# Product brief: mecanum-wheel research mobile robot

## Who needs it and why
A university robotics team needs a small robot that drives in any direction on mecanum wheels. It competes in a factory-logistics contest, then serves as a teaching platform. The team builds and repairs its own robots, five a year.

## What it does
- Finds beacons at any bearing, up to 8 m away. The beacons are posts 300 mm high.
- Drives up to a box, notices contact before the box shifts, takes hold and draws it away.
- Sees the area ahead, senses its own heading, and lets students read and change settings on the robot.

## Targets
- Fits the contest's start box, 300 x 300 x 300 mm, with all leads.
- Mass: at most 3 kg.
- Speed: 0.7 m/s, reached within 0.5 s with a box in tow.
- Running time: 1.5 h a charge at an average 30 W.

## The box
- 0.2 kg; it stays on the floor.
- Its near side is flat steel from 5 to 45 mm above the floor.

## Loads where it meets the box
- 25 N forwards, when a box snags.
- 350 N backwards, from driving into a wall at top speed. The robot must drive on afterwards.

## Environment and safety
- Smooth, level indoor floor; up to 30 °C.
- Any emitted light is class 1 to IEC 60825-1.
- One switch cuts all drives.

## Teaching and service
- Boards stay in view, and students program motor control and vision separately.
- The battery changes without tools.
- The motor electronics can be laid open with hand tools within ten minutes.

**Design reasoning**

## What really loads a 3 kg robot

I estimate 2.9 kg, with 0.56 kg of it in solid prints. The box adds little: at a friction of 0.4 it drags with 0.2 × 9.81 × 0.4 = 0.8 N. The structure is governed by the 350 N knock, which arrives low at the front and stops the robot at 350 / 2.9 = 121 m/s². Everything mounted high must survive that too.

## Two decks inside a 300 mm box

The battery, boards, screen and beacon scanner cover about 359 cm². Between the wheels a deck can be 156 mm wide, so a single deck would be 230 mm long before any plug or cable had room. With the nose and battery leads added, it would all but fill the start box.

I stack two decks instead, each 210 × 156 × 5 mm, on four 45 mm posts. Battery, motor control and converter go below; computer, screen, scanner and camera go above. There are no covers, so the control boards stay in view from the sides.

The decks are printed PETG, which gives bosses and countersinks in the same piece. PETG is flexible, so aluminium angle, 20 × 10 × 1.5 mm, edges the lower deck. One side rail is about six times as stiff in bending as the deck (306 mm⁴ × 69 GPa against 1,625 mm⁴ × 2 GPa).

## A view over the screen

I buy a 360° laser scanner, class 1, with a 10 m range and its own motor, belt and adapter. Set on the upper deck, it would scan at about 143 mm, and the screen, whose top is at 156.5 mm, would hide the rear. A 45.5 mm tower lifts the scan to 188 mm, which clears the screen and still meets a 300 mm beacon. The scanner's motor hangs inside the height gained, and the camera sits between the front legs.

## Holding a box that stays on the floor

A claw needs a drive, jaws and width. The box offers flat steel, so an electromagnet, 20 mm across with its axis 17 mm up, does the job with no moving part.

Contact could be read from motor current, but 0.8 N of drag is only 0.006 N m at each wheel, which friction would hide. I use a microswitch whose roller stands 6 mm ahead of the magnet and yields at 0.16 N. Even at a friction of 0.2 the box resists with 0.39 N, so the lever moves first. It is flush after 14° of its 18° travel, so a wall meets the magnet and not the switch.

The magnet makes 3 W beside a plastic bracket that softens near 70 °C. A 1.5 mm aluminium plate behind it leads heat up to the front rail. A thermal switch, glued to the plate just above the magnet, cuts the magnet's supply at 50 °C.

## Leading the knock into the deck

The magnet's axis lies 40 mm below the deck, so 350 N makes 14 N m. The PETG bracket has two ribs that run back to a heel under the deck, 29.5 mm behind the two M3 bolts. Each bolt then sees about 14,000 / 29.5 / 2 = 240 N. The highest tension across the bracket's layers is 9 mm above the magnet's axis: 3,150 N mm / 546 mm³ = 5.8 MPa. I allow about 17 MPa across printed layers.

## Wheels and their motors

Each wheel is 60 mm across and 31 mm wide, with eight rollers at 45°. Like hands sit on each diagonal, so the rollers form an X from above. Two bent aluminium plates, 1.2 mm thick, hold the rollers either side of an acetal centre.

A roller running straight on its M2 stud would wear on the thread and jam when the nuts were tightened. So each rubber barrel is moulded on a brass sleeve that turns on a stainless spacer tube. The nuts clamp the tabs on the tube. It is 31.1 mm long against 30 mm of sleeve and two 0.3 mm washers, which leaves 0.5 mm of play.

On the diagonal only two wheels drive, and their rims must run √2 times as fast as the robot. A 30:1 gearbox turns at 300 rpm, good for 0.94 m/s straight ahead but only 0.94 / √2 = 0.66 m/s on the diagonal, so the gearboxes are 19:1. Software has to cap the robot's speed at 0.94 m/s, or the knock would grow; the cap isn't in the model yet.

The motors' own rotors are nearly half of what has to be started. A 28 g rotor 22 mm across acts like ½ × 0.028 × 0.011² × 19² / 0.03² = 0.68 kg at the floor. Four rotors, robot and box make 5.8 kg. Reaching 0.7 m/s in 0.5 s takes 5.8 × 1.4 + 0.8 = 8.9 N, or 0.067 N m a wheel. On the diagonal each of the two driving wheels needs 8.9 × 0.03 / (2 × √2) = 0.094 N m. The 37 mm gearmotor gives 0.076 N m rated and 0.21 N m at its 1.5 A limit.

Each wheel is carried by a coupling on its motor's 6 mm shaft. An outboard bearing would need a frame outside every wheel. With the robot's whole weight on the outer end of one roller, the shaft's flatted part sees 28.4 N × 32 mm / 19 mm³ = 48 MPa, which steel carries easily. The gearbox's bush takes the wear.

## Making five a year

At this volume moulds rarely pay, so decks, motor mounts, tower and brackets are filament prints. Most screws into the prints go into melted-in inserts. Motor mounts are printed on their outer face, so that wheel loads bend the plate along its layers. Posts and rails are sawn from stock, wheel centres and couplings turned, and wheel plates laser-cut and bent, with reliefs at the bends. The rollers are the exception: 160 a year share one small rubber mould that parts along the axis.

## Power and wires

A three-cell pack, 11.1 V and 4.5 Ah, holds 50 Wh. A bare pack would rely on the shield alone and could catch fire, so this one has a built-in protection circuit that carries 10 A, as the fuse does. I allow 6 mm of length and 10 g for the circuit. The pack's plus lead passes a 10 A fuse and then the main switch, ahead of every load. Four motors at their limit, converter and magnet draw 4 × 1.5 + 1.3 + 0.25 = 7.6 A.

An Arduino Mega runs the motors through a purpose-made shield with four current-limited bridges and a 9.8 V cut-off. A Raspberry Pi 4 runs vision, the five-inch touch screen and the heading sensor. Motor leads drop through slots in the lower deck, whose edges are chamfered. Ties hold the power leads away from the wheels.

## Building it and opening it

The lower deck is finished first: drives, nose, rails, boards and all screw terminals, then wheels and battery. The upper deck is built aside and goes on as one stack. Only plugs join their wiring. Four screws from below and four plugs (battery, shield supply, computer supply and USB) release it.

## Check against the brief

- **Start box:** met; about 260 × 256 × 196 mm with the battery lead and hanging balance plug.
- **3 kg:** 2.9 kg estimated; to be weighed.
- **Any direction:** met by the wheel arrangement.
- **0.7 m/s:** met by calculation straight ahead and on the diagonal; to be tested sideways. At the cut-off, with 3.6 V lost in the winding, a 30:1 gearbox would leave (9.8 − 3.6) / (11.1 − 3.6) × 0.94 = 0.78 m/s straight ahead. The 19:1 gearboxes give 0.78 × 30 / 19 = 1.23 m/s, which the software has to cap, and 1.23 / √2 = 0.87 m/s on the diagonal.
- **0.5 s start:** met by calculation driving straight, and on the diagonal at 11.1 V; not shown on the diagonal near the cut-off. To be tested sideways and on the diagonal, where the rollers add friction. At 0.7 m/s on the diagonal the rims run at 0.99 m/s and the motors generate 7.5 × 0.99 / 1.48 = 5.0 V. Winding and bridge have about 6.6 Ω, so 11.1 V leaves (11.1 − 5.0) / 6.6 = 0.92 A, or about 0.12 N m against the 0.094 N m needed. At the cut-off it is 0.73 A and about 0.095 N m, with nothing over for friction. If the test falls short there, the shield's cut-off must be raised.
- **1.5 h at 30 W:** 50 / 30 = 1.67 h from a full pack; to be tested down to the cut-off.
- **Beacons:** the 10 m scanner covers 8 m; to be tested on the real posts.
- **Contact before the box shifts:** the lever yields first down to a friction of 0.1, where drag is 0.2 N; that the switch trips within its 14° is to be tested.
- **Drawing the box away:** met by calculation; it needs 0.2 × 1.4 + 0.8 = 1.1 N, far below the magnet's hold. How long a tow can last before the thermal switch opens is to be tested.
- **25 N forwards:** met; the bracket sees 25 × 9 / 345 = 0.7 MPa across its layers, against 17, and the magnet lets go at about that pull.
- **350 N knock:** to be tested. The bracket holds by calculation; the deck's stress is estimated at 23 MPa against 35, and the battery's tape must hold 0.33 × 121 = 40 N. The posts and the tower have still to be worked out at 121 m/s².
- **30 °C:** to be tested. With the magnet left on and no thermal switch, I estimate 66 °C, close to PETG's limit. Metal that hot can burn a hand, so the switch opens at 50 °C. Whether that setting keeps the magnet cool enough, and how soon the switch closes again on a 30 °C day, is to be found by test. A long tow at full power will end early, so the shield must lower the holding power to less than 3 × (50 − 30) / (66 − 30) = 1.7 W. The motors in their PETG mounts, the converter and the computer are to be measured at 30 °C too.
- **Class 1 light:** met by the scanner's rating.
- **One switch for all drives:** met.
- **Camera, heading, settings and separate programming:** met.
- **Boards in view:** missed for the computer, which is hidden between its heat sinks under the screen; the control boards can be seen from the sides. Does the team accept that, or should the computer sit face up beside the screen on a wider upper deck, with a heat sink on its processor alone? Its cooling at 30 °C would then have to be tested.
- **Battery change:** the pack unplugs, peels off its tape and leaves through the open rear; to be tried.
- **Ten-minute opening:** four screws and four plugs; to be timed.

I accept some weak spots. There is no suspension, so an uneven floor unloads a wheel and spoils sideways driving. There is no separate stop button. The protected pack's size and mass are my allowance and have to be checked with its maker before it is ordered. The magnet's 25 N falls to an estimated 14 N when warm on a spent pack, still far above the box's drag.

design.py (build123d, millimetres) builds the pieces and their assembly, and ends with product, the parts list, where each made piece names the folder of its shop programs. Its other words: bodies: what moves as one, the first standing still; joins: how the copies of a body hold; joints: a tree, each at 0 in the pose drawn; couples: gears, screws, belts and cables; rolls: how it runs on the floor; cables: drawn only; order: each copy with the way it comes from, and how far; show: about six seconds of the product at work; along: threaded on before the wire is fixed; yearly: how many are made in a year; spec: the ratings, loads, sizes and flows of such a product; drives: what moves each axis; tools: tool points with their payload. Part 1 of 3:

FILE: design.py
"""Mecanum research robot: two printed decks on four driven wheels, a lidar on a tower and a magnet on the nose."""

import math

from build123d import *


# ---------------------------------------------------------------- sizes
# Holes
M2_CLEAR, M25_CLEAR, M3_CLEAR, M4_CLEAR = 2.4, 2.9, 3.4, 4.5
M2_INSERT, M3_INSERT, INSERT_DEPTH = 3, 4, 6.5
PILOT_29 = 2.3
M3_SINK = 6.8
PINCH, CABLE_EDGE = 0.02, 0.75  # interference of plugs; chamfer where cables pass

# Wheel
WHEELBASE, TRACK, WHEEL_D, WHEEL_W = 150, 201, 60, 31
AXLE_Z = WHEEL_D / 2
ROLLERS, ROLLER_SLANT, ROLLER_D, ROLLER_END_D, TREAD_L = 8, 45, 12, 7.8, 29.6
ROLLER_RING = (WHEEL_D - ROLLER_D) / 2
SLEEVE_D, SLEEVE_BORE, SLEEVE_L = 4, 3.1, 30
TUBE_D, TUBE_BORE = 3, 2.1  # the spacer that a roller runs on
WASHER_T, END_PLAY, M3_WASHER_T = 0.3, 0.5, 0.5
AXLE_D, AXLE_L, AXLE_CHAMFER = 2, 40, 0.25
PLATE_T, BEND_R, PLATE_BORE = 1.2, 1.2, 15.8
TAB_SPAN = SLEEVE_L / 2 + WASHER_T + END_PLAY / 2
TAB_IN, TAB_OUT, TAB_TIP_R, TAB_HOLE = 18.3, 26, 2.7, 2.2
ARM_CORNER, RELIEF_W, RELIEF_AT = (25.7, 4.9), 1.8, 4.9
CENTRE_D, CENTRE_BORE, SPIGOT_D, SPIGOT_H, CENTRE_LEAD = 29, 14, 15.6, 1, 0.3
CENTRE_W = WHEEL_W - 2 * PLATE_T
HUB_BOLTS, HUB_CIRCLE, HUB_HOLE = 3, 22.5, 3.2
CELL_D, CELL_CIRCLE = 4.5, 21.5  # holes that lighten the centre
FLANGE_D, FLANGE_T, PILOT_D, PILOT_L, COUPLING_LEAD = 31, 5, 13.95, 9.5, 0.5
HUB_BOLT_L, HUB_HEAD_D, HUB_HEAD_RIM, HUB_HEAD_DEPTH = 40, 5.6, 0.35, 0.4
HUB_SINK = HUB_HEAD_D + 2 * (HUB_HEAD_RIM + HUB_HEAD_DEPTH)
SLANT = math.radians(ROLLER_SLANT)
BEND_AT = (TAB_SPAN - CENTRE_W / 2 * math.cos(SLANT)) / math.sin(SLANT) - BEND_R * math.tan(SLANT / 2)
TAB_REACH = (CENTRE_W / 2 - TAB_SPAN * math.cos(SLANT)) / math.sin(SLANT) - BEND_R * math.tan(SLANT / 2)
# name, ahead (+) or behind, left (+) or right, angle of the first hub bolt
CORNERS = [("front right", 1, -1, -8), ("rear right", -1, -1, 55), ("rear left", -1, 1, 125), ("front left", 1, 1, 188)]

# 37 mm gearmotor: six M3 on a 31 circle, 6 mm D-shaft 7 off centre
GEARBOX_D, GEARBOX_L, SHAFT_OFFSET, FACE_CIRCLE = 37, 22, 7, 31
BUSH_D, BUSH_L, SHAFT_D, SHAFT_L, SHAFT_FLAT = 12, 6, 6, 21.5, 2.5
CAN_D, CAN_L, ENCODER_GAP, ENCODER_SOCKET = 33, 23, 2, (0, -11)
GEAR_RATIO = 19
MOUNT_W, MOUNT_T, MOUNT_WALL, WING_L, WING_T = 44, 10, 5, 24, 8
MOUNT_SCREWS = [(x, depth) for x in (-18, 18) for depth in (12, 24)]
FACE_SCREWS = (0, 60, 120, 180)

# Decks, posts and rails
DECK_REAR, DECK_FRONT, DECK_W, DECK_T = -97, 113, 156, 5
LOWER_Z, POST_H, POST_AF, POST_THREAD, POST_DRILL = 57, 45, 8, 12, 15
LOWER_TOP = LOWER_Z + DECK_T
UPPER_Z = LOWER_TOP + POST_H
UPPER_TOP = UPPER_Z + DECK_T
MOTOR_Y = DECK_W / 2 - MOUNT_WALL
FRONT_POST_X, REAR_POST_X, POST_Y, POST_SINK = 107.5, -24.5, 66.5, 6.2
FRONT_POSTS = [(FRONT_POST_X, s * POST_Y) for s in (-1, 1)]
REAR_POSTS = [(REAR_POST_X, s * POST_Y) for s in (-1, 1)]
ANGLE_W, ANGLE_H, ANGLE_T = 20, 10, 1.5
RAIL_TOP = LOWER_TOP + ANGLE_T
SIDE_RAIL_FROM, SIDE_RAIL_TO, END_RAIL_L = -30, 93, 154
NOTCH_L, NOTCH_LAND, NOTCH_R, POST_PASS = 10.5, 7, 2.5, 10.5
RAIL_SCREW_X, RAIL_SCREW_IN, RAIL_SLOT = (-12.5, 44.5), 10.5, 5
RAIL_EDGE = DECK_W / 2 + ANGLE_T
RAIL_SCREWS = [(x, s * (RAIL_EDGE - RAIL_SCREW_IN)) for s in (-1, 1) for x in RAIL_SCREW_X]
REAR_RAIL_SCREWS = [(-92.5, -30), (-92.5, 30)]
FRONT_RAIL_SCREW = (101.5, 45)
LOOM_SLOT_X, LOOM_SLOT_Y, LOOM_SLOT = -11, 34, (24, 9)
NOSE_WIRE_HOLE, NOSE_WIRE_HOLE_D = (87, 32), 12

# Nose
NOSE_BAR_W, NOSE_BAR_H, NOSE_PLATE_W, NOSE_FACE = 11, 11.5, 24, 111.5
NOSE_BOLT_X, NOSE_BOLT_Y, NOSE_PAD_BACK = 103.5, 18, 98
NOSE_SCREWS = [(NOSE_BOLT_X, -NOSE_BOLT_Y), (NOSE_BOLT_X, NOSE_BOLT_Y)]
HEEL_X, HEEL_T, RIB_Y, RIB_FOOT_Z = 74, 4, (4.5, 8.5), 19
STRAP_T, STRAP_R, EAR_W, EAR_END, FORK_Z, STRAP_KNEE, STRAP_WAIST, STRAP_PLAY = 1.5, 1.5, 12, 99, 53, 28, 6.5, 0.3  # the magnet plate
MAGNET_D, MAGNET_L, MAGNET_Z = 20, 15, 17
THERMAL_AT, THERMAL_SIZE, THERMAL_PITCH = (-12, 32), (20, 7.5, 3.5), 3.6  # y and z on the magnet plate; pitch of its two leads
SHELF_Z, SHELF_T, SHELF_X, SHELF_Y = 26.5, 4.5, (107.5, 121), (7.5, 26.5)
SWITCH_AT, SWITCH_SIZE, SWITCH_HOLES = (117, 17), (10, 20, 6.5), [(-1.5, -4.75), (-1.5, 4.75)]
LEVER_PIVOT, LEVER_L, LEVER_ANGLE, LEVER_TRAVEL = (6.1, 8), 25, 16, 18
LEVER_DOCKED = 14  # where a box that lies on the magnet holds the lever

# Battery, 3 cells
BATTERY_X, BATTERY_Y, BATTERY_SIZE, WRAP_T = -67, 3, (46, 146, 24), 0.5  # the protection board takes 6 of the length
PAD_X, PAD_SIZE = -61, (30, 100, 3.5)
XT90_AT, XT90_HEADING, XT90_ROLL, XT90_PITCH, XT90_T, XT90_HALF = (-108, -55.5), 58, 50, 11, 10, 23
XT30_AT, XT30_PITCH, XT30_T, XT30_HALF = (2, 70), 5, 5.2, 11  # the pair between the decks

# Arduino Mega 2560, its holder and the motor shield; u runs along the board from the USB end, v across it
PCB_T = 1.6
MEGA_AT, MEGA_L, MEGA_W, MEGA_RISE = (52, -45), 101.6, 53.3, 11.4
MEGA_HOLES = [(14, 2.5), (66, 35.6), (96.5, 2.5)]
MEGA_RESTS = [(15.2, 50.8), (90.2, 50.8)]
PIN_PITCH, HEADER_PINS, SOCKET_H, HEADER_H = 2.54, 8, 8.5, 4.5
HEADERS = {"power": (27.94, 2.54), "A0": (50.8, 2.54), "A8": (73.66, 2.54), "D8": (23.88, 50.8), "D0": (45.72, 50.8)}
SPARE_ROW = (68.58, 50.8)
USB_B_V, USB_B_OUT, JACK_V = 38.1, 6.3, 7.6
HOLDER_RIM, HOLDER_FOOT, HOLDER_H = 2.5, 2, 9
HOLDER_EARS = [(-6.5, 3), (97, MEGA_W + 6.5)]
SHIELD_L, SHIELD_PIN_HOLE = 94.5, 1
SHIELD_RISE = MEGA_RISE + PCB_T + SOCKET_H + HEADER_H
TERMINAL_AT, TERMINAL_PITCH = (5, 19), 3.5
MOTOR_SOCKETS = [(19, 43), (36, 43), (60, 43), (77, 43)]
NOSE_SOCKET = (82, 11)
PH_PITCH, PH_H, PH_FLOOR, PH_MATED, PH_HOLE = 2, 6, 1.2, 8, 0.75  # JST PH

# Step-down converter
CONVERTER_AT, CONVERTER_SIZE, SPACER_H = (83, -27), (44, 60), 4
CONVERTER_HOLES = [(x, y) for x in (-18.5, 18.5) for y in (-26.5, 26.5)]
CONVERTER_SCREWS = [(CONVERTER_AT[0] + x, CONVERTER_AT[1] + y) for x, y in CONVERTER_HOLES]
CONVERTER_POLES = (2.5, 10.5)
FUSE_BLOCK_AT, FUSE_BLOCK_HOLES, FUSE_BLOCK_FOOT, FUSE_BLOCK_TAGS = (64, 30), [(0, -18.5), (0, 18.5)], 2, [(9.5, -9, 5.5), (9.5, 9, 5.5)]
FUSE_BLOCK_SCREWS = [(FUSE_BLOCK_AT[0] + x, FUSE_BLOCK_AT[1] + y) for x, y in FUSE_BLOCK_HOLES]

# Raspberry Pi 4: 85 x 56, M2.5 on 58 x 49; it hangs with its parts downward
PI_AT, PI_L, PI_W, PI_T, PI_FACE = (-17.5, 28), 85, 56, 1.5, 87.5
PI_HOLES = [(u, v) for u in (3.5, 61.5) for v in (3.5, 52.5)]
PI_BOSS_H, PI_SINK_H = 6, 12
PI_Z = UPPER_TOP + PI_BOSS_H + PI_SINK_H
PI_SCREWS = [(PI_AT[0] - v, PI_AT[1] - u) for u, v in PI_HOLES]
ETHERNET_V, USB3_V, USB2_V, USB_LEVELS = 45.75, 27, 9, (3.8, 12)
ETHERNET_SIZE, USB_SIZE = (21, 16, 13.5), (17, 14.4, 16)
GPIO_AT, CRIMP_Z = (32.5, 52.5), 5.5
GPIO_PLUG_AT = (GPIO_AT[0] - 7.5 * PIN_PITCH, GPIO_AT[1])
GPIO_KEY = (2 * PIN_PITCH, PIN_PITCH / 2)  # pin 10 is cut off and its way in the plug is blanked
WINDOW_AT, WINDOW_SIZE = (-52.5, -3), (46, 48)
USB_C_U, USB_C_SIZE, HDMI_U = 11.2, (9, 3.2), (26, 39.5)

# Five-inch screen: M2.5 on 68 x 113
SCREEN_AT, SCREEN_SIZE, SCREEN_NUT_H, STANDOFF_AF = (-47, -8.5), (76, 121), 4, 4.7
SCREEN_HOLES = [(x, y) for x in (-34, 34) for y in (-56.5, 56.5)]
SCREEN_SCREWS = [(SCREEN_AT[0] + x, SCREEN_AT[1] + y) for x, y in SCREEN_HOLES]
LONG_STANDOFF, SHORT_STANDOFF = 25, 6
SCREEN_Z = UPPER_TOP + LONG_STANDOFF + SHORT_STANDOFF + SCREEN_NUT_H

# Small things on the upper deck
IMU_AT, IMU_SIZE, IMU_HOLDER = (0, -5), (16, 30), (25, 35, 5)
IMU_HOLES = [(-4.5, 6), (4.5, 6)]
IMU_KEY = (2.5 * PIN_PITCH, 0)  # the spare sixth pin is cut short and its way in the plug is blanked
IMU_SCREWS = [(IMU_AT[0] + x, IMU_AT[1] + y) for x, y in IMU_HOLES]
ADAPTER_AT, ADAPTER_SIZE, ADAPTER_RISE, MICRO_USB_Y = (74.5, -1), (33, 34), 1.5, (-6, 7)
ADAPTER_HOLES = [(-5, 13.5), (11, 13.5)]
ADAPTER_SCREWS = [(ADAPTER_AT[0] + x, ADAPTER_AT[1] + y) for x, y in ADAPTER_HOLES]
USB_HOLE, USB_HOLE_D = (42, -8), 18
POWER_HOLE, POWER_HOLE_D = (-85, 23), 12
IMU_WIRE_HOLE, USB_C_HOLE, PLUG_HOLE_D = (0, 42), (47, 19.5), 16  # each passes its lead's plug
RELIEF_TIE_AT, TIE_LAND, TIE_SLOT, POWER_WIRE_D = (-85, 10), 5.6, (1.6, 4.4), 2.6
LIVE_TIE_AT, SHIELD_TIE_AT = (18, 59), (-23, 45)  # they keep the XT30 pair and its leads off the wheels
ROCKER_AT, ROCKER_CUTOUT, ROCKER_PANEL, ROCKER_TABS, RECEPTACLE_Z = (-70, 65), (19.3, 13), 2, [(-3.5, 0), (3.5, 0)], -15
FUSE_AT, FUSE_D = (-8, 66), 12

# Tower and camera, about the lidar's axis
LIDAR_X, LEG_W, TOWER_H, BAR_FROM, BAR_H, BAR_W = 68, 8, 45.5, 18, 9, 6
FRONT_LEG_X, FRONT_LEG_Y = 23, 34
REAR_LEGS = [(-34, -26), (-34, 26)]
FRONT_LEGS = [(FRONT_LEG_X, -FRONT_LEG_Y), (FRONT_LEG_X, FRONT_LEG_Y)]
TOWER_SCREWS = [(LIDAR_X + x, y) for x, y in REAR_LEGS + FRONT_LEGS]
TOWER_TOP = UPPER_TOP + TOWER_H
BRACKET_H, BRACKET_T, CAMERA_STAND, LENS_DROP, CAMERA_SOCKET_DROP = 7.5, 2.5, 3, 8, 7
CAMERA_BOSS = 2 * M2_INSERT
CAMERA_HOLES = [(x, y) for x in (-10.5, 10.5) for y in (0, 12.5)]

# Lidar, a bought scanner on four feet; heights count from the underside of its base
LIDAR_Z, HEAD_ANGLE = 167, 84
BASE_D, BASE_WALL, BASE_FLOOR, BASE_H = 72, 1.2, 2, 7.8
TAIL_X, TAIL_R, TAIL_DROP, TAIL_SEAM = -50, 16, 3, -1.5
RIM_NOTCH_X, RIM_NOTCH_DEPTH = (-25, -20), 0.6
FOOT_D, EAR_D, EAR_FLOOR, REAR_EAR, FRONT_EAR = 6, 8, 3, (0.5, BASE_H), (1.5, 6)
SPINDLE_D, SPINDLE_Z = 25, (2.5, 9.5)
LID_T, LID_CIRCLE, LID_ANGLES = 1.5, 62, (-135, -72, 72, 135)
LIDAR_SOCKET = (-10, 15)
TABLE_D, TABLE_SKIRT, TABLE_UNDER, TABLE_TOP, BAND_Z = 70.4, 7, 11.4, 13, (10.3, 13.7)
BELT_D, BELT_Z, HEAD_PITCH_R, PULLEY_PITCH_R = 1.8, 9.3, 34.1, 4.4
PULLEY_D, PULLEY_Z, PULLEY_VEE, GROOVE_R = 10.4, (4, 11.3), 60, 1
SPIN_MOTOR_D, SPIN_MOTOR_L, SPIN_SHAFT_D = 32.5, 17.5, 2
SPIN_MOTOR_HOLES = [(0, -8.5), (0, 8.5)]
CAP_D, CAP_TOP_D, CAP_H, CAP_WALL, WELL_D, WELL_FLOOR = 68.4, 67, 16, 1.5, 5, 2
CAP_SCREWS, SHELL_SCREW_D = [(-30, 0), (30, 0)], 2.2
OPTIC_Z, LASER_Y, LENS_Y = 21, 14, -13

# Screw heads: diameter and height
HEADS = {
    "ISO7045": {2: (4, 1.6), 2.5: (5, 2.1), 3: (5.6, 2.4), 4: (8, 3.1)},
    "ISO4762": {3: (5.5, 3)},
    "ISO7380": {3: (5.7, 1.65)},
    "ISO1207": {4: (7, 2.6)},
    "TAPPING": {2.2: (4.2, 1.8), 2.9: (5.5, 2.4)},
}
CUT = Mode.SUBTRACT
STANDING = (Align.CENTER, Align.CENTER, Align.MIN)
UP, DOWN, AHEAD, BEHIND, LEFT, RIGHT = (0, 0, 1), (0, 0, -1), (1, 0, 0), (-1, 0, 0), (0, 1, 0), (0, -1, 0)
FLIP = Rot(180, 0, 0)


# ---------------------------------------------------------------- features
def block(x0, x1, y0, y1, z0, z1, mode=Mode.ADD):
    """A box between two corners, in the part being built."""
    with Locations((min(x0, x1), min(y0, y1), min(z0, z1))):
        Box(abs(x1 - x0), abs(y1 - y0), abs(z1 - z0), align=Align.MIN, mode=mode)


def boss(d, z0, z1, at=((0, 0),), mode=Mode.ADD):
    """Upright cylinders between two heights, in the part being built."""
    with Locations(*[(x, y, min(z0, z1)) for x, y in at]):
        Cylinder(d / 2, abs(z1 - z0), align=STANDING, mode=mode)


def bore(d, z0, z1, at=((0, 0),)):
    boss(d, z0, z1, at, CUT)


def half_section(*points):
    """The sketch of a round piece: corners as (radius, height)."""
    with BuildSketch(Plane.XZ) as sketch:
        with BuildLine():
            Polyline(*points, close=True)
        make_face()
    return sketch.sketch


def hexagon(across_flats, z=0):
    with BuildSketch(Plane.XY.offset(z)) as sketch:
        RegularPolygon(across_flats / 2, 6, major_radius=False)
    return sketch.sketch


def polar(radius, degrees, centre=(0, 0)):
    return (centre[0] + radius * math.cos(math.radians(degrees)), centre[1] + radius * math.sin(math.radians(degrees)))


def turned_by(point, degrees):
    return tuple(Vector(*point).rotate(Axis.Z, degrees))[:2]


def tangent_point(point, centre, radius, side):
    """Where a line from the point touches the circle."""
    away = Vector(*point) - Vector(*centre)
    return polar(radius, math.degrees(math.atan2(away.Y, away.X) + side * math.acos(radius / away.length)), centre)


def frame(origin, z_dir, x_dir=None):
    return Plane(origin, x_dir=x_dir, z_dir=z_dir).location


def above(points, z, parent=Location()):
    """Places whose z points up, as for screws driven from above."""
    return [parent * Pos(x, y, z) for x, y in points]


def below(points, z, parent=Location()):
    return [place * FLIP for place in above(points, z, parent)]


def both_ends(place, distance):
    return [place * Pos(0, 0, distance), place * FLIP * Pos(0, 0, distance)]


def belt_outline(small_r, large_r, small_x):
    """Two circles on the x axis, the large one at the origin, and their tangents."""
    wrap = math.degrees(math.acos((large_r - small_r) / small_x))
    small = [polar(small_r, a, (small_x, 0)) for a in (wrap, 180, -wrap)]
    large = [polar(large_r, a) for a in (-wrap, 0, wrap)]
    with BuildLine() as line:
        Line(large[2], small[0])
        ThreePointArc(*small)
        Line(small[2], large[0])
        ThreePointArc(*large)
    return line.wire()


# ---------------------------------------------------------------- wheel
HUB_HOLES = [polar(HUB_CIRCLE / 2, k * 360 / HUB_BOLTS) for k in range(HUB_BOLTS)]
CELLS = [polar(CELL_CIRCLE / 2, (k + third / 3) * 360 / HUB_BOLTS) for k in range(HUB_BOLTS) for third in (1, 2)]


def plate_outline(hand):
    """The flat star of a wheel plate, up to where its tabs begin to bend."""
    step, heel = 360 / ROLLERS, (TAB_IN - RELIEF_W, RELIEF_AT)
    arm = [turned_by(heel, -step), ARM_CORNER, (TAB_OUT, BEND_AT), (TAB_IN, BEND_AT), (TAB_IN, RELIEF_AT)]
    relief = [arm[-1], (TAB_IN - RELIEF_W / 2, RELIEF_AT - RELIEF_W / 2), heel]
    with BuildSketch() as sketch:
        with BuildLine():
            for k in range(ROLLERS):
                Polyline(*[turned_by((x, hand * y), hand * k * step) for x, y in arm])
                ThreePointArc(*[turned_by((x, hand * y), hand * k * step) for x, y in relief])
        make_face()
        Circle(PLATE_BORE / 2, mode=CUT)
        with Locations(*HUB_HOLES):
            Circle(HUB_HOLE / 2, mode=CUT)
    return sketch.sketch


def tab_outline(hand):
    """A tab beyond its bend, with the hole for the roller's axle."""
    eye = (ROLLER_RING, hand * TAB_REACH)
    outer, inner = tangent_point((TAB_OUT, 0), eye, TAB_TIP_R, hand), tangent_point((TAB_IN, 0), eye, TAB_TIP_R, -hand)
    with BuildSketch() as sketch:
        with BuildLine():
            Polyline(inner, (TAB_IN, 0), (TAB_OUT, 0), outer)
            ThreePointArc(outer, polar(TAB_TIP_R, hand * 90, eye), inner)
        make_face()
        with Locations(eye):
            Circle(TAB_HOLE / 2, mode=CUT)
    return sketch.sketch


def make_wheel_plate(hand):
    """Side plate with eight bent tabs; hand is 1 for a right-hand wheel and -1 for a left-hand one."""
    bend_axis = Axis((0, hand * BEND_AT, -BEND_R), (-hand, 0, 0))
    with BuildPart() as tab:
        with BuildSketch(Plane.XZ.offset(-hand * BEND_AT)):
            with Locations((TAB_IN, 0)):
                Rectangle(TAB_OUT - TAB_IN, PLATE_T, align=Align.MIN)
        revolve(axis=bend_axis, revolution_arc=ROLLER_SLANT)
        face = tab_outline(hand).moved(Location((0, hand * BEND_AT, 0))).rotate(bend_axis, ROLLER_SLANT)
        extrude(face, PLATE_T, dir=(0, hand * math.sin(SLANT), math.cos(SLANT)))
    with BuildPart() as plate:
        extrude(plate_outline(hand), PLATE_T, dir=(0, 0, 1))
        with PolarLocations(0, ROLLERS):
            add(tab.part)
    return plate.part


def make_right_hand_plate():
    return make_wheel_plate(1)


def make_left_hand_plate():
    return make_wheel_plate(-1)


def make_wheel_centre():
    """Spaces the two plates; the spigot centres the outer one."""
    end, lead = CENTRE_W / 2, CENTRE_LEAD
    with BuildPart() as centre:
        revolve(half_section(
            (CENTRE_BORE / 2 + lead, -end), (CENTRE_D / 2, -end), (CENTRE_D / 2, end), (SPIGOT_D / 2, end), (SPIGOT_D / 2, end + SPIGOT_H),
            (CENTRE_BORE / 2 + lead, end + SPIGOT_H), (CENTRE_BORE / 2, end + SPIGOT_H - lead), (CENTRE_BORE / 2, lead - end)), Axis.Z)
        bore(HUB_HOLE, -end, end, HUB_HOLES)
        bore(CELL_D, -end, end, CELLS)
    return centre.part


def make_coupling():
    """Flange on the motor's shaft."""
    lead = COUPLING_LEAD
    with BuildPart() as coupling:
        revolve(half_section(
            (SHAFT_D / 2 + lead, -FLANGE_T), (FLANGE_D / 2, -FLANGE_T), (FLANGE_D / 2, 0), (SPIGOT_D / 2, 0), (SPIGOT_D / 2, SPIGOT_H),
            (PILOT_D / 2, SPIGOT_H), (PILOT_D / 2, PILOT_L - lead), (PILOT_D / 2 - lead, PILOT_L), (SHAFT_D / 2, PILOT_L), (SHAFT_D / 2, lead - FLANGE_T)), Axis.Z)
        with Locations(*below(HUB_HOLES, -FLANGE_T)):
            CounterSinkHole(HUB_HOLE / 2, HUB_SINK / 2, FLANGE_T, counter_sink_angle=90)
        with BuildSketch(Plane((0, 0, -FLANGE_T / 2), z_dir=(-1, 0, 0))):
            Circle(3 / 2)  # M3 for the set screw
        extrude(amount=FLANGE_D / 2, mode=CUT)
    return coupling.part


def make_roller():
    """Rubber barrel, whose arc keeps the wheel's outline round."""
    end = TREAD_L / 2
    with BuildPart() as roller:
        with BuildSketch(Plane.XZ):
            with BuildLine():
                Polyline((ROLLER_END_D / 2, end), (SLEEVE_D / 2, end), (SLEEVE_D / 2, -end), (ROLLER_END_D / 2, -end))
                ThreePointArc((ROLLER_END_D / 2, -end), (ROLLER_D / 2, 0), (ROLLER_END_D / 2, end))
            make_face()
        revolve(axis=Axis.Z)
    return roller.part


def make_roller_sleeve():
    with BuildPart() as sleeve:
        Cylinder(SLEEVE_D / 2, SLEEVE_L)
        Hole(SLEEVE_BORE / 2)
    return sleeve.part


def make_roller_spacer():
    """The roller's journal. The axle's nuts clamp both tabs on its ends, so its length sets the end play."""
    with BuildPart() as spacer:
        Cylinder(TUBE_D / 2, 2 * TAB_SPAN)
        Hole(TUBE_BORE / 2)
    return spacer.part


def make_roller_axle():
    """Stock M2 stud, drawn tight by a lock nut at each end."""
    with BuildPart() as axle:
        boss(AXLE_D, -AXLE_L, 0)
        chamfer(axle.edges().filter_by(GeomType.CIRCLE), AXLE_CHAMFER)
    return axle.part


# ---------------------------------------------------------------- wheel drive; z points outboard from the gearbox's face
GEARBOX_CENTRE = (0, SHAFT_OFFSET)
FACE_HOLES = [polar(FACE_CIRCLE / 2, a, GEARBOX_CENTRE) for a in range(0, 360, 60)]
MOUNT_HOLES = [polar(FACE_CIRCLE / 2, a, GEARBOX_CENTRE) for a in FACE_SCREWS]
MOUNT_TOP, CAN_END = LOWER_Z - AXLE_Z, -GEARBOX_L - CAN_L
FACE_SEAT, ENCODER_FACE = 2, CAN_END - ENCODER_GAP - PCB_T


def make_motor_mount():
    """A plate that centres the gearbox, with two wings that are screwed under the deck."""
    back = MOUNT_WALL - MOUNT_T
    with BuildPart() as mount:
        with BuildSketch(Plane.XY.offset(back)):
            with Locations(GEARBOX_CENTRE):
                Circle(MOUNT_W / 2)
            split(bisect_by=Plane.XZ.offset(-SHAFT_OFFSET))
            with Locations(GEARBOX_CENTRE):
                Rectangle(MOUNT_W, MOUNT_TOP - SHAFT_OFFSET, align=(Align.CENTER, Align.MIN))
        extrude(amount=MOUNT_T)
        with BuildSketch(Plane.YZ):  # wings
            Polygon((MOUNT_TOP, back), (MOUNT_TOP - WING_T - 4, back), (MOUNT_TOP - WING_T, back - 8), (MOUNT_TOP - WING_T, back - WING_L),
                    (MOUNT_TOP, back - WING_L), align=None)
        extrude(amount=MOUNT_W / 2, both=True)
        bore(GEARBOX_D + 0.5, back - WING_L, 0, [GEARBOX_CENTRE])
        block(-11, 11, SHAFT_OFFSET, MOUNT_TOP, back - WING_L, back, CUT)
        bore(BUSH_D + 0.6, 0, MOUNT_WALL)
        with Locations(*[(x, y, MOUNT_WALL) for x, y in MOUNT_HOLES]):
            CounterBoreHole(M3_CLEAR / 2, 3.1, MOUNT_WALL - FACE_SEAT, MOUNT_WALL)
        with Locations(*[Plane((x, MOUNT_TOP, -depth), z_dir=(0, 1, 0)).location for x, depth in MOUNT_SCREWS]):
            Hole(M3_INSERT / 2, INSERT_DEPTH)
    return mount.part


def make_gearbox():
    with BuildPart() as gearbox:
        boss(GEARBOX_D, -GEARBOX_L, 0, [GEARBOX_CENTRE])
        boss(BUSH_D, 0, BUSH_L)
        bore(SHAFT_D + 0.06, 2 - GEARBOX_L, BUSH_L)
        bore(9, -GEARBOX_L, 7 - GEARBOX_L, [GEARBOX_CENTRE])
        bore(3, -5, 0, FACE_HOLES)
    return gearbox.part


def make_output_shaft():
    with BuildPart() as shaft:
        boss(SHAFT_D - 0.02, 2.1 - GEARBOX_L, SHAFT_L)
        chamfer(shaft.edges().sort_by(Axis.Z)[-1], 0.4)
        block(-SHAFT_D, -SHAFT_FLAT, -SHAFT_D, SHAFT_D, BUSH_L + 0.5, SHAFT_L, CUT)
    return shaft.part


def make_motor_can():
    """Steel can with its two magnets and the brush cap."""
    with BuildPart() as can:
        boss(CAN_D, CAN_END, -GEARBOX_L)
        fillet(can.edges().sort_by(Axis.Z)[0], 1)
        bore(23, CAN_END + 3, -GEARBOX_L - 2)
        bore(2.06, CAN_END, -GEARBOX_L)
        boss(2, CAN_END - ENCODER_GAP, CAN_END, [(-12, 0), (12, 0)])
    return can.part


def make_motor_rotor():
    """Armature, commutator, shaft and pinion."""
    with BuildPart() as rotor:
        boss(2, CAN_END - 8.5, -GEARBOX_L + 1)
        boss(22, CAN_END + 8, -GEARBOX_L - 2.2)
        boss(6, CAN_END + 3.2, CAN_END + 8)
        boss(7.6, 0.5 - GEARBOX_L, 6.5 - GEARBOX_L)
    return rotor.part


def make_encoder_board():
    """Round board with two Hall sensors."""
    with BuildPart() as board:
        boss(32, ENCODER_FACE, ENCODER_FACE + PCB_T)
        bore(5, ENCODER_FACE, ENCODER_FACE + PCB_T)
        with PolarLocations(8.5, 2, 45, 180), Locations((0, 0, ENCODER_FACE - 2.5)):
            Box(1.5, 4, 5)
    return board.part


def make_encoder_disc():
    with BuildPart() as disc:
        boss(14, CAN_END - 8.5, CAN_END - 5)
        bore(2, CAN_END - 8.5, CAN_END - 5)
    return disc.part


# ---------------------------------------------------------------- frame
DECK_MOUNT_SCREWS = [(ahead * WHEELBASE / 2 + x, side * (MOTOR_Y - depth)) for _, ahead, side, _ in CORNERS for x, depth in MOUNT_SCREWS]
HOLDER_SCREWS = [(MEGA_AT[0] - v, MEGA_AT[1] + u) for u, v in HOLDER_EARS]
CONVERTER_BOSSES, CONVERTER_ON_RAIL = CONVERTER_SCREWS[:2], CONVERTER_SCREWS[2:]
LOWER_INSERTS = [*CONVERTER_ON_RAIL, FRONT_RAIL_SCREW, *REAR_RAIL_SCREWS, *HOLDER_SCREWS, *FUSE_BLOCK_SCREWS]
NOSE_SEAT, STRAP_Y = NOSE_FACE - STRAP_T, NOSE_BOLT_Y + EAR_W / 2
RELIEF_TIE, LIVE_TIE, SHIELD_TIE = Pos(*RELIEF_TIE_AT), Pos(*LIVE_TIE_AT) * Rot(0, 0, 90), Pos(*SHIELD_TIE_AT)


def deck_outline():
    with BuildSketch() as sketch:
        with Locations(((DECK_FRONT + DECK_REAR) / 2, 0)):
            RectangleRounded(DECK_FRONT - DECK_REAR, DECK_W, 0.8)
    return sketch.sketch


def ease_cable_holes(deck):
    """Chamfers both rims of the holes that were cut last."""
    rims = deck.edges(Select.LAST).group_by(Axis.Z)
    chamfer(rims[0] + rims[-1], CABLE_EDGE)


def tie_slots(*places):
    """A pair of slots for each cable tie, in the deck being built."""
    with Locations(*places), GridLocations(TIE_LAND + TIE_SLOT[0], 0, 2, 1):
        Box(*TIE_SLOT, DECK_T, align=STANDING, mode=CUT)


def make_lower_deck():
    with BuildPart() as deck:
        extrude(deck_outline(), DECK_T)
        boss(8, DECK_T, DECK_T + ANGLE_T, CONVERTER_BOSSES)
        bore(M4_CLEAR, 0, DECK_T, FRONT_POSTS + REAR_POSTS + RAIL_SCREWS)
        bore(M3_INSERT, 0, DECK_T + ANGLE_T, LOWER_INSERTS + CONVERTER_BOSSES)
        bore(M3_CLEAR, 0, DECK_T, NOSE_SCREWS)
        for _, y in NOSE_SCREWS:  # the magnet plate's ears lie flush under the front rail
            sides = (y - EAR_W / 2 - STRAP_PLAY, y + EAR_W / 2 + STRAP_PLAY)
            block(EAR_END - STRAP_PLAY, DECK_FRONT, *sides, DECK_T - STRAP_T, DECK_T, CUT)
            block(NOSE_SEAT - STRAP_R, DECK_FRONT, *sides, 0, DECK_T, CUT)
        with Locations(*[(x, y, DECK_T) for x, y in DECK_MOUNT_SCREWS]):
            CounterSinkHole(M3_CLEAR / 2, M3_SINK / 2, counter_sink_angle=90)
        tie_slots(SHIELD_TIE)
        with BuildSketch():
            with Locations((LOOM_SLOT_X, -LOOM_SLOT_Y), (LOOM_SLOT_X, LOOM_SLOT_Y)):
                SlotOverall(*LOOM_SLOT, rotation=90)
            with Locations(NOSE_WIRE_HOLE):
                Circle(NOSE_WIRE_HOLE_D / 2)
        extrude(amount=DECK_T, mode=CUT)
        ease_cable_holes(deck)
    return deck.part


def make_upper_deck():
    with BuildPart() as deck:
        extrude(deck_outline(), DECK_T)
        boss(6.5, DECK_T, DECK_T + PI_BOSS_H, PI_SCREWS)
        boss(8, DECK_T, DECK_T + ADAPTER_RISE, ADAPTER_SCREWS + [(x, y - 24) for x, y in ADAPTER_SCREWS])
        with Locations(*[(x, y, DECK_T) for x, y in FRONT_POSTS + REAR_POSTS]):
            CounterSinkHole(M4_CLEAR / 2, POST_SINK / 2, counter_sink_angle=90)
        bore(M25_CLEAR, 0, DECK_T + PI_BOSS_H, PI_SCREWS + SCREEN_SCREWS)
        bore(M3_CLEAR, 0, DECK_T, TOWER_SCREWS)
        bore(M3_INSERT, 0, DECK_T + ADAPTER_RISE, IMU_SCREWS + ADAPTER_SCREWS)
        bore(FUSE_D + 0.4, 0, DECK_T, [FUSE_AT])
        end, relief = ROCKER_CUTOUT[0] / 2, DECK_T - ROCKER_PANEL
        with BuildSketch(Plane.XZ.offset(-ROCKER_AT[1])):  # the switch's catches bear on the two slopes
            with Locations((ROCKER_AT[0], 0)):
                Polygon((-end - relief, 0), (end + relief, 0), (end, relief), (end, DECK_T), (-end, DECK_T), (-end, relief), align=None)
        extrude(amount=ROCKER_CUTOUT[1] / 2, both=True, mode=CUT)
        with BuildSketch():  # air for the heat sink, and room for fingers at the header's plug and the ribbon
            with Locations(WINDOW_AT):
                RectangleRounded(*WINDOW_SIZE, 3)
        extrude(amount=DECK_T, mode=CUT)
        tie_slots(RELIEF_TIE, LIVE_TIE)
        with BuildSketch():
            for at, d in ((USB_HOLE, USB_HOLE_D), (POWER_HOLE, POWER_HOLE_D), (IMU_WIRE_HOLE, PLUG_HOLE_D), (USB_C_HOLE, PLUG_HOLE_D)):
                with Locations(at):
                    Circle(d / 2)
        extrude(amount=DECK_T, mode=CUT)
        ease_cable_holes(deck)
    return deck.part


def make_post():
    """Hexagon post, tapped M4 at both ends."""
    with BuildPart() as post:
        extrude(hexagon(POST_AF), POST_H)
        for end, way in ((0, 1), (POST_H, -1)):
            thread, floor = end + way * POST_THREAD, end + way * POST_DRILL
            revolve(half_section((0, end), (2, end), (2, thread), (1.65, thread), (1.65, floor), (0, floor + way)), Axis.Z, mode=CUT)
    return post.part


def angle_bar(x0, x1):
    """Stock angle along x with its outer corner on the axis: the long leg points to +y, the short one to +z."""
    with BuildPart() as bar:
        with BuildSketch(Plane.YZ.offset(min(x0, x1))):
            Rectangle(ANGLE_W, ANGLE_T, align=Align.MIN)
            Rectangle(ANGLE_T, ANGLE_H, align=Align.MIN)
        extrude(amount=abs(x1 - x0))
    return bar.part


def make_left_rail():
    """Guards the deck's edge; the notch clears the rear post."""
    with BuildPart() as rail:
        add(angle_bar(SIDE_RAIL_FROM, SIDE_RAIL_TO))
        with BuildSketch():
            with Locations((SIDE_RAIL_FROM, ANGLE_W)):
                RectangleRounded(2 * NOTCH_L, 2 * (ANGLE_W - NOTCH_LAND), NOTCH_R)  # round corner
            with Locations((RAIL_SCREW_X[0], RAIL_SCREW_IN)):
                Circle(M4_CLEAR / 2)
            with Locations((RAIL_SCREW_X[1] + RAIL_SLOT / 2, RAIL_SCREW_IN)):
                SlotCenterToCenter(RAIL_SLOT, M4_CLEAR)
        extrude(amount=ANGLE_T, mode=CUT)
    return rail.part


def make_right_rail():
    with BuildPart() as rail:
        add(make_left_rail().mirror(Plane.YZ))
    return rail.part


# The end rails lie along their own x, with y pointing in from the deck's edge.
FRONT_EDGE, REAR_EDGE = DECK_FRONT + ANGLE_T, DECK_REAR - ANGLE_T
FRONT_RAIL_PASSES = [(-y, FRONT_EDGE - x) for x, y in FRONT_POSTS]
FRONT_RAIL_HOLES = [(-y, FRONT_EDGE - x) for x, y in (*CONVERTER_ON_RAIL, FRONT_RAIL_SCREW, *NOSE_SCREWS)]
REAR_RAIL_HOLES = [(y, x - REAR_EDGE) for x, y in REAR_RAIL_SCREWS]


def make_front_rail():
    with BuildPart() as rail:
        add(angle_bar(-END_RAIL_L / 2, END_RAIL_L / 2))
        bore(POST_PASS, 0, ANGLE_T, FRONT_RAIL_PASSES)
        bore(M3_CLEAR, 0, ANGLE_T, FRONT_RAIL_HOLES)
    return rail.part


def make_rear_rail():
    with BuildPart() as rail:
        add(angle_bar(-END_RAIL_L / 2, END_RAIL_L / 2))
        bore(M3_CLEAR, 0, ANGLE_T, REAR_RAIL_HOLES)
    return rail.part


# ---------------------------------------------------------------- nose
NOSE_BACK, NOSE_UNDER = DECK_FRONT - NOSE_BAR_W, LOWER_Z - NOSE_BAR_H
SWITCH_SCREWS = [(SWITCH_AT[0] + x, SWITCH_AT[1] + y) for x, y in SWITCH_HOLES]


def make_nose_bracket():
    """A bar under the deck's front edge, with a plate for the magnet and a shelf for the switch. Two ribs lead a knock back into the deck."""
    half, shelf_under = NOSE_PLATE_W / 2, SHELF_Z - SHELF_T
    with BuildPart() as bracket:
        block(NOSE_BACK, DECK_FRONT, -DECK_W / 2, DECK_W / 2, NOSE_UNDER, LOWER_Z)
        block(NOSE_PAD_BACK, NOSE_BACK, -STRAP_Y, STRAP_Y, NOSE_UNDER, LOWER_Z)
        block(NOSE_SEAT, DECK_FRONT, -STRAP_Y - STRAP_PLAY, STRAP_Y + STRAP_PLAY, NOSE_UNDER, LOWER_Z, CUT)
        with BuildSketch(Plane.YZ.offset(NOSE_BACK)):
            Polygon((-half, NOSE_UNDER), (-half, shelf_under), (-6, MAGNET_Z - 6), (6, MAGNET_Z - 6), (half, shelf_under), (half, NOSE_UNDER), align=None)
            with Locations((0, MAGNET_Z)):
                Circle(M4_CLEAR / 2, mode=CUT)
        extrude(amount=NOSE_SEAT - NOSE_BACK)
        block(HEEL_X, NOSE_BACK, -half, half, LOWER_Z - HEEL_T, LOWER_Z)
        for face in (RIB_Y[0], -RIB_Y[1]):  # the driver reaches the magnet's screw between the ribs
            with BuildSketch(Plane.XZ.offset(face)):
                Polygon((HEEL_X, LOWER_Z - HEEL_T), (NOSE_BACK, RIB_FOOT_Z), (NOSE_BACK, LOWER_Z - HEEL_T), align=None)
            extrude(amount=RIB_Y[1] - RIB_Y[0])
        with BuildSketch(Plane.YZ.offset(SHELF_X[0])):
            Polygon((SHELF_Y[0] + 3, shelf_under), (SHELF_Y[1], shelf_under), (SHELF_Y[1], SHELF_Z), (SHELF_Y[0], SHELF_Z), (SHELF_Y[0], SHELF_Z - 1.5), align=None)
        extrude(amount=SHELF_X[1] - SHELF_X[0])
        with BuildSketch(Plane.YZ.offset(SHELF_X[0])):  # web behind the shelf
            Polygon((half, SHELF_Z), (SHELF_Y[1], SHELF_Z), (half, SHELF_Z + SHELF_Y[1] - half), align=None)
        extrude(amount=NOSE_SEAT - SHELF_X[0])
        bore(M4_CLEAR, NOSE_UNDER, LOWER_Z, FRONT_POSTS)
        bore(M3_CLEAR, NOSE_UNDER, LOWER_Z, NOSE_SCREWS)
        bore(M2_INSERT, shelf_under, SHELF_Z, SWITCH_SCREWS)
    return bracket.part


STRAP_BEND_Z, STRAP_BEND_X = LOWER_TOP - STRAP_T - STRAP_R, NOSE_SEAT - STRAP_R


def strap_outline():
    """The upright part of the magnet plate as (y, z), up to where its ears begin to bend."""
    inner, knee = STRAP_Y - EAR_W, (-STRAP_Y, STRAP_KNEE)
    with BuildSketch() as sketch:
        Polygon(knee, tangent_point(knee, (0, MAGNET_Z), MAGNET_D / 2, 1), (STRAP_WAIST, MAGNET_Z), (STRAP_WAIST, STRAP_KNEE), (STRAP_Y, STRAP_KNEE),
                (STRAP_Y, STRAP_BEND_Z), (inner, STRAP_BEND_Z), (inner, FORK_Z), (-inner, FORK_Z), (-inner, STRAP_BEND_Z), (-STRAP_Y, STRAP_BEND_Z), align=None)
        with Locations((0, MAGNET_Z)):
            Circle(MAGNET_D / 2)
            Circle(M4_CLEAR / 2, mode=CUT)
    return sketch.sketch


def make_magnet_plate():
    """Leads the magnet's heat past the printed bracket into the front rail, under which its two ears are clamped."""
    with BuildPart() as plate:
        extrude(Plane.YZ.offset(NOSE_SEAT) * strap_outline(), STRAP_T, dir=AHEAD)
        for _, y in NOSE_SCREWS:
            with BuildSketch(Plane.XY.offset(STRAP_BEND_Z)):
                with Locations((NOSE_SEAT + STRAP_T / 2, y)):
                    Rectangle(STRAP_T, EAR_W)
            revolve(axis=Axis((STRAP_BEND_X, 0, STRAP_BEND_Z), RIGHT), revolution_arc=90)
            block(EAR_END, STRAP_BEND_X, y - EAR_W / 2, y + EAR_W / 2, LOWER_TOP - STRAP_T, LOWER_TOP)
        bore(M3_CLEAR, LOWER_TOP - STRAP_T, LOWER_TOP, NOSE_SCREWS)
    return plate.part


def make_electromagnet():
    """Holding magnet 20 x 15: steel cup, potted coil, one M4 in its back."""
    with BuildPart() as magnet:
        revolve(half_section((0, 8), (2, 8), (2, 0), (MAGNET_D / 2, 0), (MAGNET_D / 2, MAGNET_L), (8.5, MAGNET_L), (8.5, MAGNET_L - 0.3),
                             (4, MAGNET_L - 0.3), (4, MAGNET_L), (0, MAGNET_L)), Axis.Z)
    return magnet.part


def make_thermal_switch():
    """Flat bimetal switch; z = 0 lies on the magnet plate, and both leads leave at its -x end."""
    with BuildPart() as switch:
        with BuildSketch():
            RectangleRounded(THERMAL_SIZE[0], THERMAL_SIZE[1], 1)
        extrude(amount=THERMAL_SIZE[2])
    return switch.part


def make_microswitch():
    w, l, h = SWITCH_SIZE
    with BuildPart() as switch:
        Box(w, l, h, align=STANDING)
        bore(M2_CLEAR, 0, h, SWITCH_HOLES)
        block(0.5, w / 2, -6.6, -1.4, 1.3, h - 1.3, CUT)
        boss(1.2, 0, h, [LEVER_PIVOT])
        for z in (0, h - 1):
            block(w / 2, LEVER_PIVOT[0], LEVER_PIVOT[1] - 0.6, LEVER_PIVOT[1] + 0.6, z, z + 1)
        for x in (-3, 2):
            block(x - 0.25, x + 0.25, l / 2, l / 2 + 3.5, 2, h - 2)
    return switch.part


def make_switch_button():
    """The plunger under the lever, about the lever's pivot."""
    with BuildPart() as button:
        block(-4.6, 0.65, -13, -10.5, 1.5, SWITCH_SIZE[2] - 1.5)
    return button.part


LEVER_BAND = (1.1, SWITCH_SIZE[2] - 1.1)


def make_switch_lever():
    """The switch's lever, about its pivot."""
    with BuildPart() as lever:
        boss(1.9, *LEVER_BAND)
        block(0.65, 0.95, 0, 2 - LEVER_L, *LEVER_BAND)
        for z in (LEVER_BAND[0], LEVER_BAND[1] - 0.3):
            block(-1.5, 1.5, 3.5 - LEVER_L, -1.5 - LEVER_L, z, z + 0.3)
        bore(1.3, *LEVER_BAND)
        bore(4.8, LEVER_BAND[0] + 0.3, LEVER_BAND[1] - 0.3, [(0, -LEVER_L)])
    return lever.part


def make_lever_roller():
    with BuildPart() as roller:
        boss(4.8, LEVER_BAND[0] + 0.3, LEVER_BAND[1] - 0.3, [(0, -LEVER_L)])
    return roller.part


# ---------------------------------------------------------------- battery
def battery_body(inset):
    w, l, h = BATTERY_SIZE
    with BuildPart() as body:
        with Locations((0, 0, h / 2)):
            Box(w - 2 * inset, l - 2 * inset, h - 2 * inset)
        fillet(body.edges(), 4 - inset)
    return body.part


def make_battery_cells():
    """Three pouch cells with the protection board at their lead end, padded and taped."""
    with BuildPart() as cells:
        add(battery_body(WRAP_T))
    return cells.part


def make_battery_wrap():
    """Shrink sleeve, open at both ends."""
    with BuildPart() as wrap:
        add(battery_body(0))
        add(battery_body(WRAP_T), mode=CUT)
        with BuildSketch(Plane.XZ):
            with Locations((0, BATTERY_SIZE[2] / 2 - 1)):
                SlotOverall(36, 13)
        extrude(amount=BATTERY_SIZE[1], both=True, mode=CUT)
    return wrap.part


def make_battery_pad():
    with BuildPart() as pad:
        Box(*PAD_SIZE, align=STANDING)
    return pad.part

def make_xt90(male):
    """Half of an XT90 pair with its wire cap; the leads enter at z = 0."""
    poles = [(-XT90_PITCH / 2, 0), (XT90_PITCH / 2, 0)]
    with BuildPart() as plug:
        with BuildSketch():
            SlotCenterToCenter(XT90_PITCH, XT90_T - 1.6)
        extrude(amount=6)
        with BuildSketch(Plane.XY.offset(6)):
            SlotCenterToCenter(XT90_PITCH, XT90_T)
        extrude(amount=XT90_HALF - 6)
        for z in (9, 12, 15, 18):
            for side in (-1, 1):
                block(-5, 5, side * (XT90_T / 2 - 0.5), side * XT90_T, z, z + 1.5, CUT)
        if male:
            boss(4.5, XT90_HALF, XT90_HALF + 9, poles)
        else:
            bore(4.5 - PINCH, XT90_HALF - 9.5, XT90_HALF, poles)
    return plug.part


def make_xt30(male):
    """Half of an XT30 pair, keyed by its one rounded side; the leads enter at z = 0."""
    poles = [(-XT30_PITCH / 2, 0), (XT30_PITCH / 2, 0)]
    with BuildPart() as plug:
        with BuildSketch():
            Rectangle(XT30_PITCH + XT30_T, XT30_T)
            fillet(vertices().group_by(Axis.X)[0], 2)
        extrude(amount=XT30_HALF)
        if male:
            boss(2, XT30_HALF, XT30_HALF + 5, poles)
        else:
            bore(2 - PINCH, XT30_HALF - 5.5, XT30_HALF, poles)
    return plug.part


def make_balance_plug():
    """JST XH, four ways at 2.5, in its grip cover; the leads enter at z = 0."""
    with BuildPart() as plug:
        with BuildSketch():
            RectangleRounded(16.5, 8, 1.5)
        extrude(amount=16)
        block(-6.2, 6.2, -3, 1.2, 16, 21)
        block(-3.5, 3.5, 1.2, 3, 16, 19)
        for x in (-5.7, -1.9, 1.9, 5.7):
            block(x - 0.5, x + 0.5, -3.8, -3, 16, 21)
        with Locations((0, -0.3, 21)), GridLocations(2.5, 0, 4, 1):
            Box(1, 1, 8, mode=CUT)
    return plug.part


def make_flag(lead_d, length, width):
    """A flag label folded round a lead that runs along z."""
    with BuildPart() as flag:
        with BuildSketch():
            Circle(lead_d / 2 + 0.3)
            Rectangle(length, 0.4, align=(Align.MIN, Align.CENTER))
            Circle(lead_d / 2, mode=CUT)
        extrude(amount=2, both=True)
        block(lead_d / 2 + 2.5, length, -0.2, 0.2, -width / 2, width / 2)
    return flag.part


def make_cable_tie():
    with BuildPart() as tie:
        boss(7, -1.8, 1.8)
        block(-8, -3, -2.8, 2.8, -2.8, 2.8)
        bore(5, -3, 3)
    return tie.part


# ---------------------------------------------------------------- controller; x is u and y is v
def header_pins(first):
    return [(first[0] + k * PIN_PITCH, first[1]) for k in range(HEADER_PINS)]


def socket_pins(ways, centre=(0, 0)):
    return [(centre[0] + (k - (ways - 1) / 2) * PH_PITCH, centre[1]) for k in range(ways)]


SHIELD_PINS = [pin for first in HEADERS.values() for pin in header_pins(first)]
SOCKET_PINS = [pin for ways, places in ((6, MOTOR_SOCKETS), (4, [NOSE_SOCKET])) for at in places for pin in socket_pins(ways, at)]


def make_board_holder():
    """Clear tray that carries the Arduino on five bosses."""
    with BuildPart() as holder:
        with BuildSketch():
            with Locations((MEGA_L / 2, MEGA_W / 2)):
                RectangleRounded(MEGA_L + 2 * HOLDER_RIM, MEGA_W + 2 * HOLDER_RIM, 3)
        extrude(amount=HOLDER_H)
        with BuildSketch(Plane.XY.offset(HOLDER_FOOT)):
            with Locations((MEGA_L / 2, MEGA_W / 2)):
                RectangleRounded(MEGA_L, MEGA_W, 1)
        extrude(amount=HOLDER_H, mode=CUT)
        block(20, 60, 7, MEGA_W - 7, 0, HOLDER_FOOT, CUT)  # windows in the floor
        block(72, 90, 7, MEGA_W - 7, 0, HOLDER_FOOT, CUT)
        with BuildSketch():
            with Locations(*HOLDER_EARS):
                RectangleRounded(8.5, 8.5, 2)
            with Locations((HOLDER_EARS[0][0] + 4, HOLDER_EARS[0][1]), (HOLDER_EARS[1][0], HOLDER_EARS[1][1] - 4)):
                Rectangle(8.5, 8.5)
        extrude(amount=HOLDER_FOOT)
        boss(6.5, HOLDER_FOOT, MEGA_RISE, MEGA_HOLES + MEGA_RESTS)
        bore(PILOT_29, HOLDER_FOOT, MEGA_RISE, MEGA_HOLES)
        bore(M3_CLEAR, 0, HOLDER_FOOT, HOLDER_EARS)
        with BuildSketch(Plane.YZ):  # notches in the rim at the USB end
            with Locations((22, HOLDER_H)), GridLocations(5, 0, 6, 1):
                Rectangle(2.5, 4)
        extrude(amount=-HOLDER_RIM, mode=CUT)
        with BuildSketch(Plane.XZ.offset(-9)):  # two flutes along the rim at the USB end
            with Locations((-HOLDER_RIM, 2.5), (-HOLDER_RIM, 5)):
                Rectangle(0.8, 0.8, rotation=45)
        extrude(amount=11 - MEGA_W, mode=CUT)
    return holder.part


def make_arduino_board():
    """The board with its regulator, fuse and capacitors."""
    with BuildPart() as board:
        block(0, MEGA_L, 0, MEGA_W, 0, PCB_T)
        bore(3.2, 0, PCB_T, MEGA_HOLES + MEGA_RESTS)
        block(4, 10.5, 15, 21.5, PCB_T, PCB_T + 1.8)
        block(3, 7, 24, 29, PCB_T, PCB_T + 1.2)
        boss(6.3, PCB_T, PCB_T + 5.5, [(20, 10), (27, 10)])
        for v in (14, 23, 29):
            block(0.5, 2.5, v, v + 1.2, PCB_T, PCB_T + 0.9)
    return board.part


def make_socket_row():
    """Eight sockets at 2.54."""
    with BuildPart() as row:
        block(-1.25, (HEADER_PINS - 1) * PIN_PITCH + 1.25, -1.25, 1.25, 0, SOCKET_H)
        with Locations(*[(u, v, SOCKET_H) for u, v in header_pins((0, 0))]):
            Box(0.64 - PINCH, 0.64 - PINCH, 13, mode=CUT)
    return row.part


def make_barrel_jack():
    with BuildPart() as jack:
        block(-2, 11, JACK_V - 4.5, JACK_V + 4.5, 0, 11)
        with BuildSketch(Plane.YZ.offset(-2)):
            with Locations((JACK_V, 6.5)):
                Circle(3.2)
                Circle(1, mode=CUT)
        extrude(amount=9, mode=CUT)
    return jack.part


def make_chip(side, height):
    with BuildPart() as chip:
        Box(side, side, height, align=STANDING)
    return chip.part


def make_usb_b_socket():
    with BuildPart() as socket:
        block(-USB_B_OUT, 10, USB_B_V - 6, USB_B_V + 6, 0, 11)
        block(-USB_B_OUT, 2.5, USB_B_V - 4.2, USB_B_V + 4.2, 1.8, 9.4, CUT)
    return socket.part


def make_motor_shield():
    with BuildPart() as shield:
        with BuildSketch():
            with Locations((SHIELD_L / 2, MEGA_W / 2)):
                RectangleRounded(SHIELD_L, MEGA_W, 1)
        extrude(amount=PCB_T)
        bore(SHIELD_PIN_HOLE, 0, PCB_T, SHIELD_PINS)
        bore(PH_HOLE, 0, PCB_T, SOCKET_PINS)
    return shield.part


def make_lead_socket(ways, tail=0):
    """JST PH, top entry; the slot in its front wall keys the plug."""
    half = (ways - 1) * PH_PITCH / 2 + 1.95
    with BuildPart() as socket:
        block(-half, half, -2.8, 1.7, 0, PH_H)
        block(0.5 - half, half - 0.5, -2.3, 1.2, PH_FLOOR, PH_H, CUT)
        block(2.45 - half, half - 2.45, 1.2, 1.7, PH_FLOOR, PH_H, CUT)
        with Locations(*[(u, v, -tail) for u, v in socket_pins(ways)]):
            Box(0.5, 0.5, tail + PH_H - 1, align=STANDING)
    return socket.part


def make_lead_plug(ways):
    """JST PH housing, about the origin of its socket."""
    half = (ways - 1) * PH_PITCH / 2 + 1.45
    with BuildPart() as plug:
        block(-half, half, -2.3, 1.2, PH_FLOOR, PH_MATED)
        block(2 - half, half - 2, 1.2, 1.7, PH_FLOOR + 1, PH_MATED)
        block(-half - 0.45, half + 0.45, -2.3, 1.2, PH_MATED - 0.9, PH_MATED)
        with Locations(*[(u, v, PH_FLOOR) for u, v in socket_pins(ways)]):
            Box(0.5 - PINCH, 0.5 - PINCH, PH_H - PH_FLOOR - 0.5, align=STANDING, mode=CUT)
    return plug.part


def make_pin_header():
    """Eight pins at 2.54; z = 0 lies on the socket."""
    with BuildPart() as header:
        block(-1.25, (HEADER_PINS - 1) * PIN_PITCH + 1.25, -1.25, 1.25, 0, HEADER_H)
        with Locations(*[(u, v, -6) for u, v in header_pins((0, 0))]):
            Box(0.64, 0.64, 6 + HEADER_H + 3, align=STANDING)
    return header.part


def make_usb_plug(width, height, length, tongue):
    """A moulded plug whose tongue (width, height, length) points to -z, with a ribbed sleeve at its back."""
    with BuildPart() as plug:
        with BuildSketch(Plane.XY.offset(1)):
            Rectangle(width, height)
            chamfer(vertices(), height / 6)
        extrude(amount=length)
        block(-tongue[0] / 2, tongue[0] / 2, -tongue[1] / 2, tongue[1] / 2 + PINCH, -tongue[2], 1)
        boss(5.2, 1 + length, 9 + length)
        for z in (1, 3.5, 6):
            boss(min(height - 0.4, 7.5) - z / 6, length + z, length + z + 1.6)
    return plug.part


# ---------------------------------------------------------------- converter
def make_converter_board():
    with BuildPart() as board:
        Box(*CONVERTER_SIZE, PCB_T, align=STANDING)
        bore(3.2, 0, PCB_T, CONVERTER_HOLES)
    return board.part


def make_converter_sink():
    with BuildPart() as sink:
        block(15.5, 24.5, -22.5, -0.5, 0, 25)
        with Locations((24.5, -11.5, 12.5)), GridLocations(0, 4.3, 1, 5):
            Box(13, 2.8, 25, mode=CUT)
    return sink.part


def make_converter_terminal():
    """Two-pole barrier block."""
    with BuildPart() as terminal:
        block(-2, 14.5, -4.5, 4.5, 0, 11)
        for x in CONVERTER_POLES:
            block(x - 3.3, x + 3.3, -4.5, 3.5, 7, 11, CUT)
        bore(3, 1, 7, [(x, 0) for x in CONVERTER_POLES])
    return terminal.part


def make_converter_trimmer():
    with BuildPart() as trimmer:
        block(-13, -3.5, -29, -24.2, 0, 9.5)
        boss(2.2, 9.5, 11, [(-5, -25.6)])
    return trimmer.part


def make_converter_capacitor():
    with BuildPart() as capacitor:
        boss(10, 0, 21)
        fillet(capacitor.edges().sort_by(Axis.Z)[-1], 0.8)
    return capacitor.part


def make_converter_choke():
    with BuildPart() as choke:
        with Locations((0, 0, 11)):
            Torus(7.5, 3.5, rotation=(90, 0, 0))
        block(-6, 6, -4, 4, 0, 2)
    return choke.part


def make_fuse_block():
    """Chassis holder for a 5 x 20 fuse, with its cover and two solder tags."""
    with BuildPart() as holder:
        with BuildSketch():
            RectangleRounded(11, 44, 2)
        extrude(amount=FUSE_BLOCK_FOOT)
        block(-5.5, 5.5, -13, 13, FUSE_BLOCK_FOOT, 14)
        for x, y, z in FUSE_BLOCK_TAGS:
            block(5.5, x, y - 1.4, y + 1.4, z - 0.25, z + 0.25)
        bore(M3_CLEAR, 0, FUSE_BLOCK_FOOT, FUSE_BLOCK_HOLES)
    return holder.part
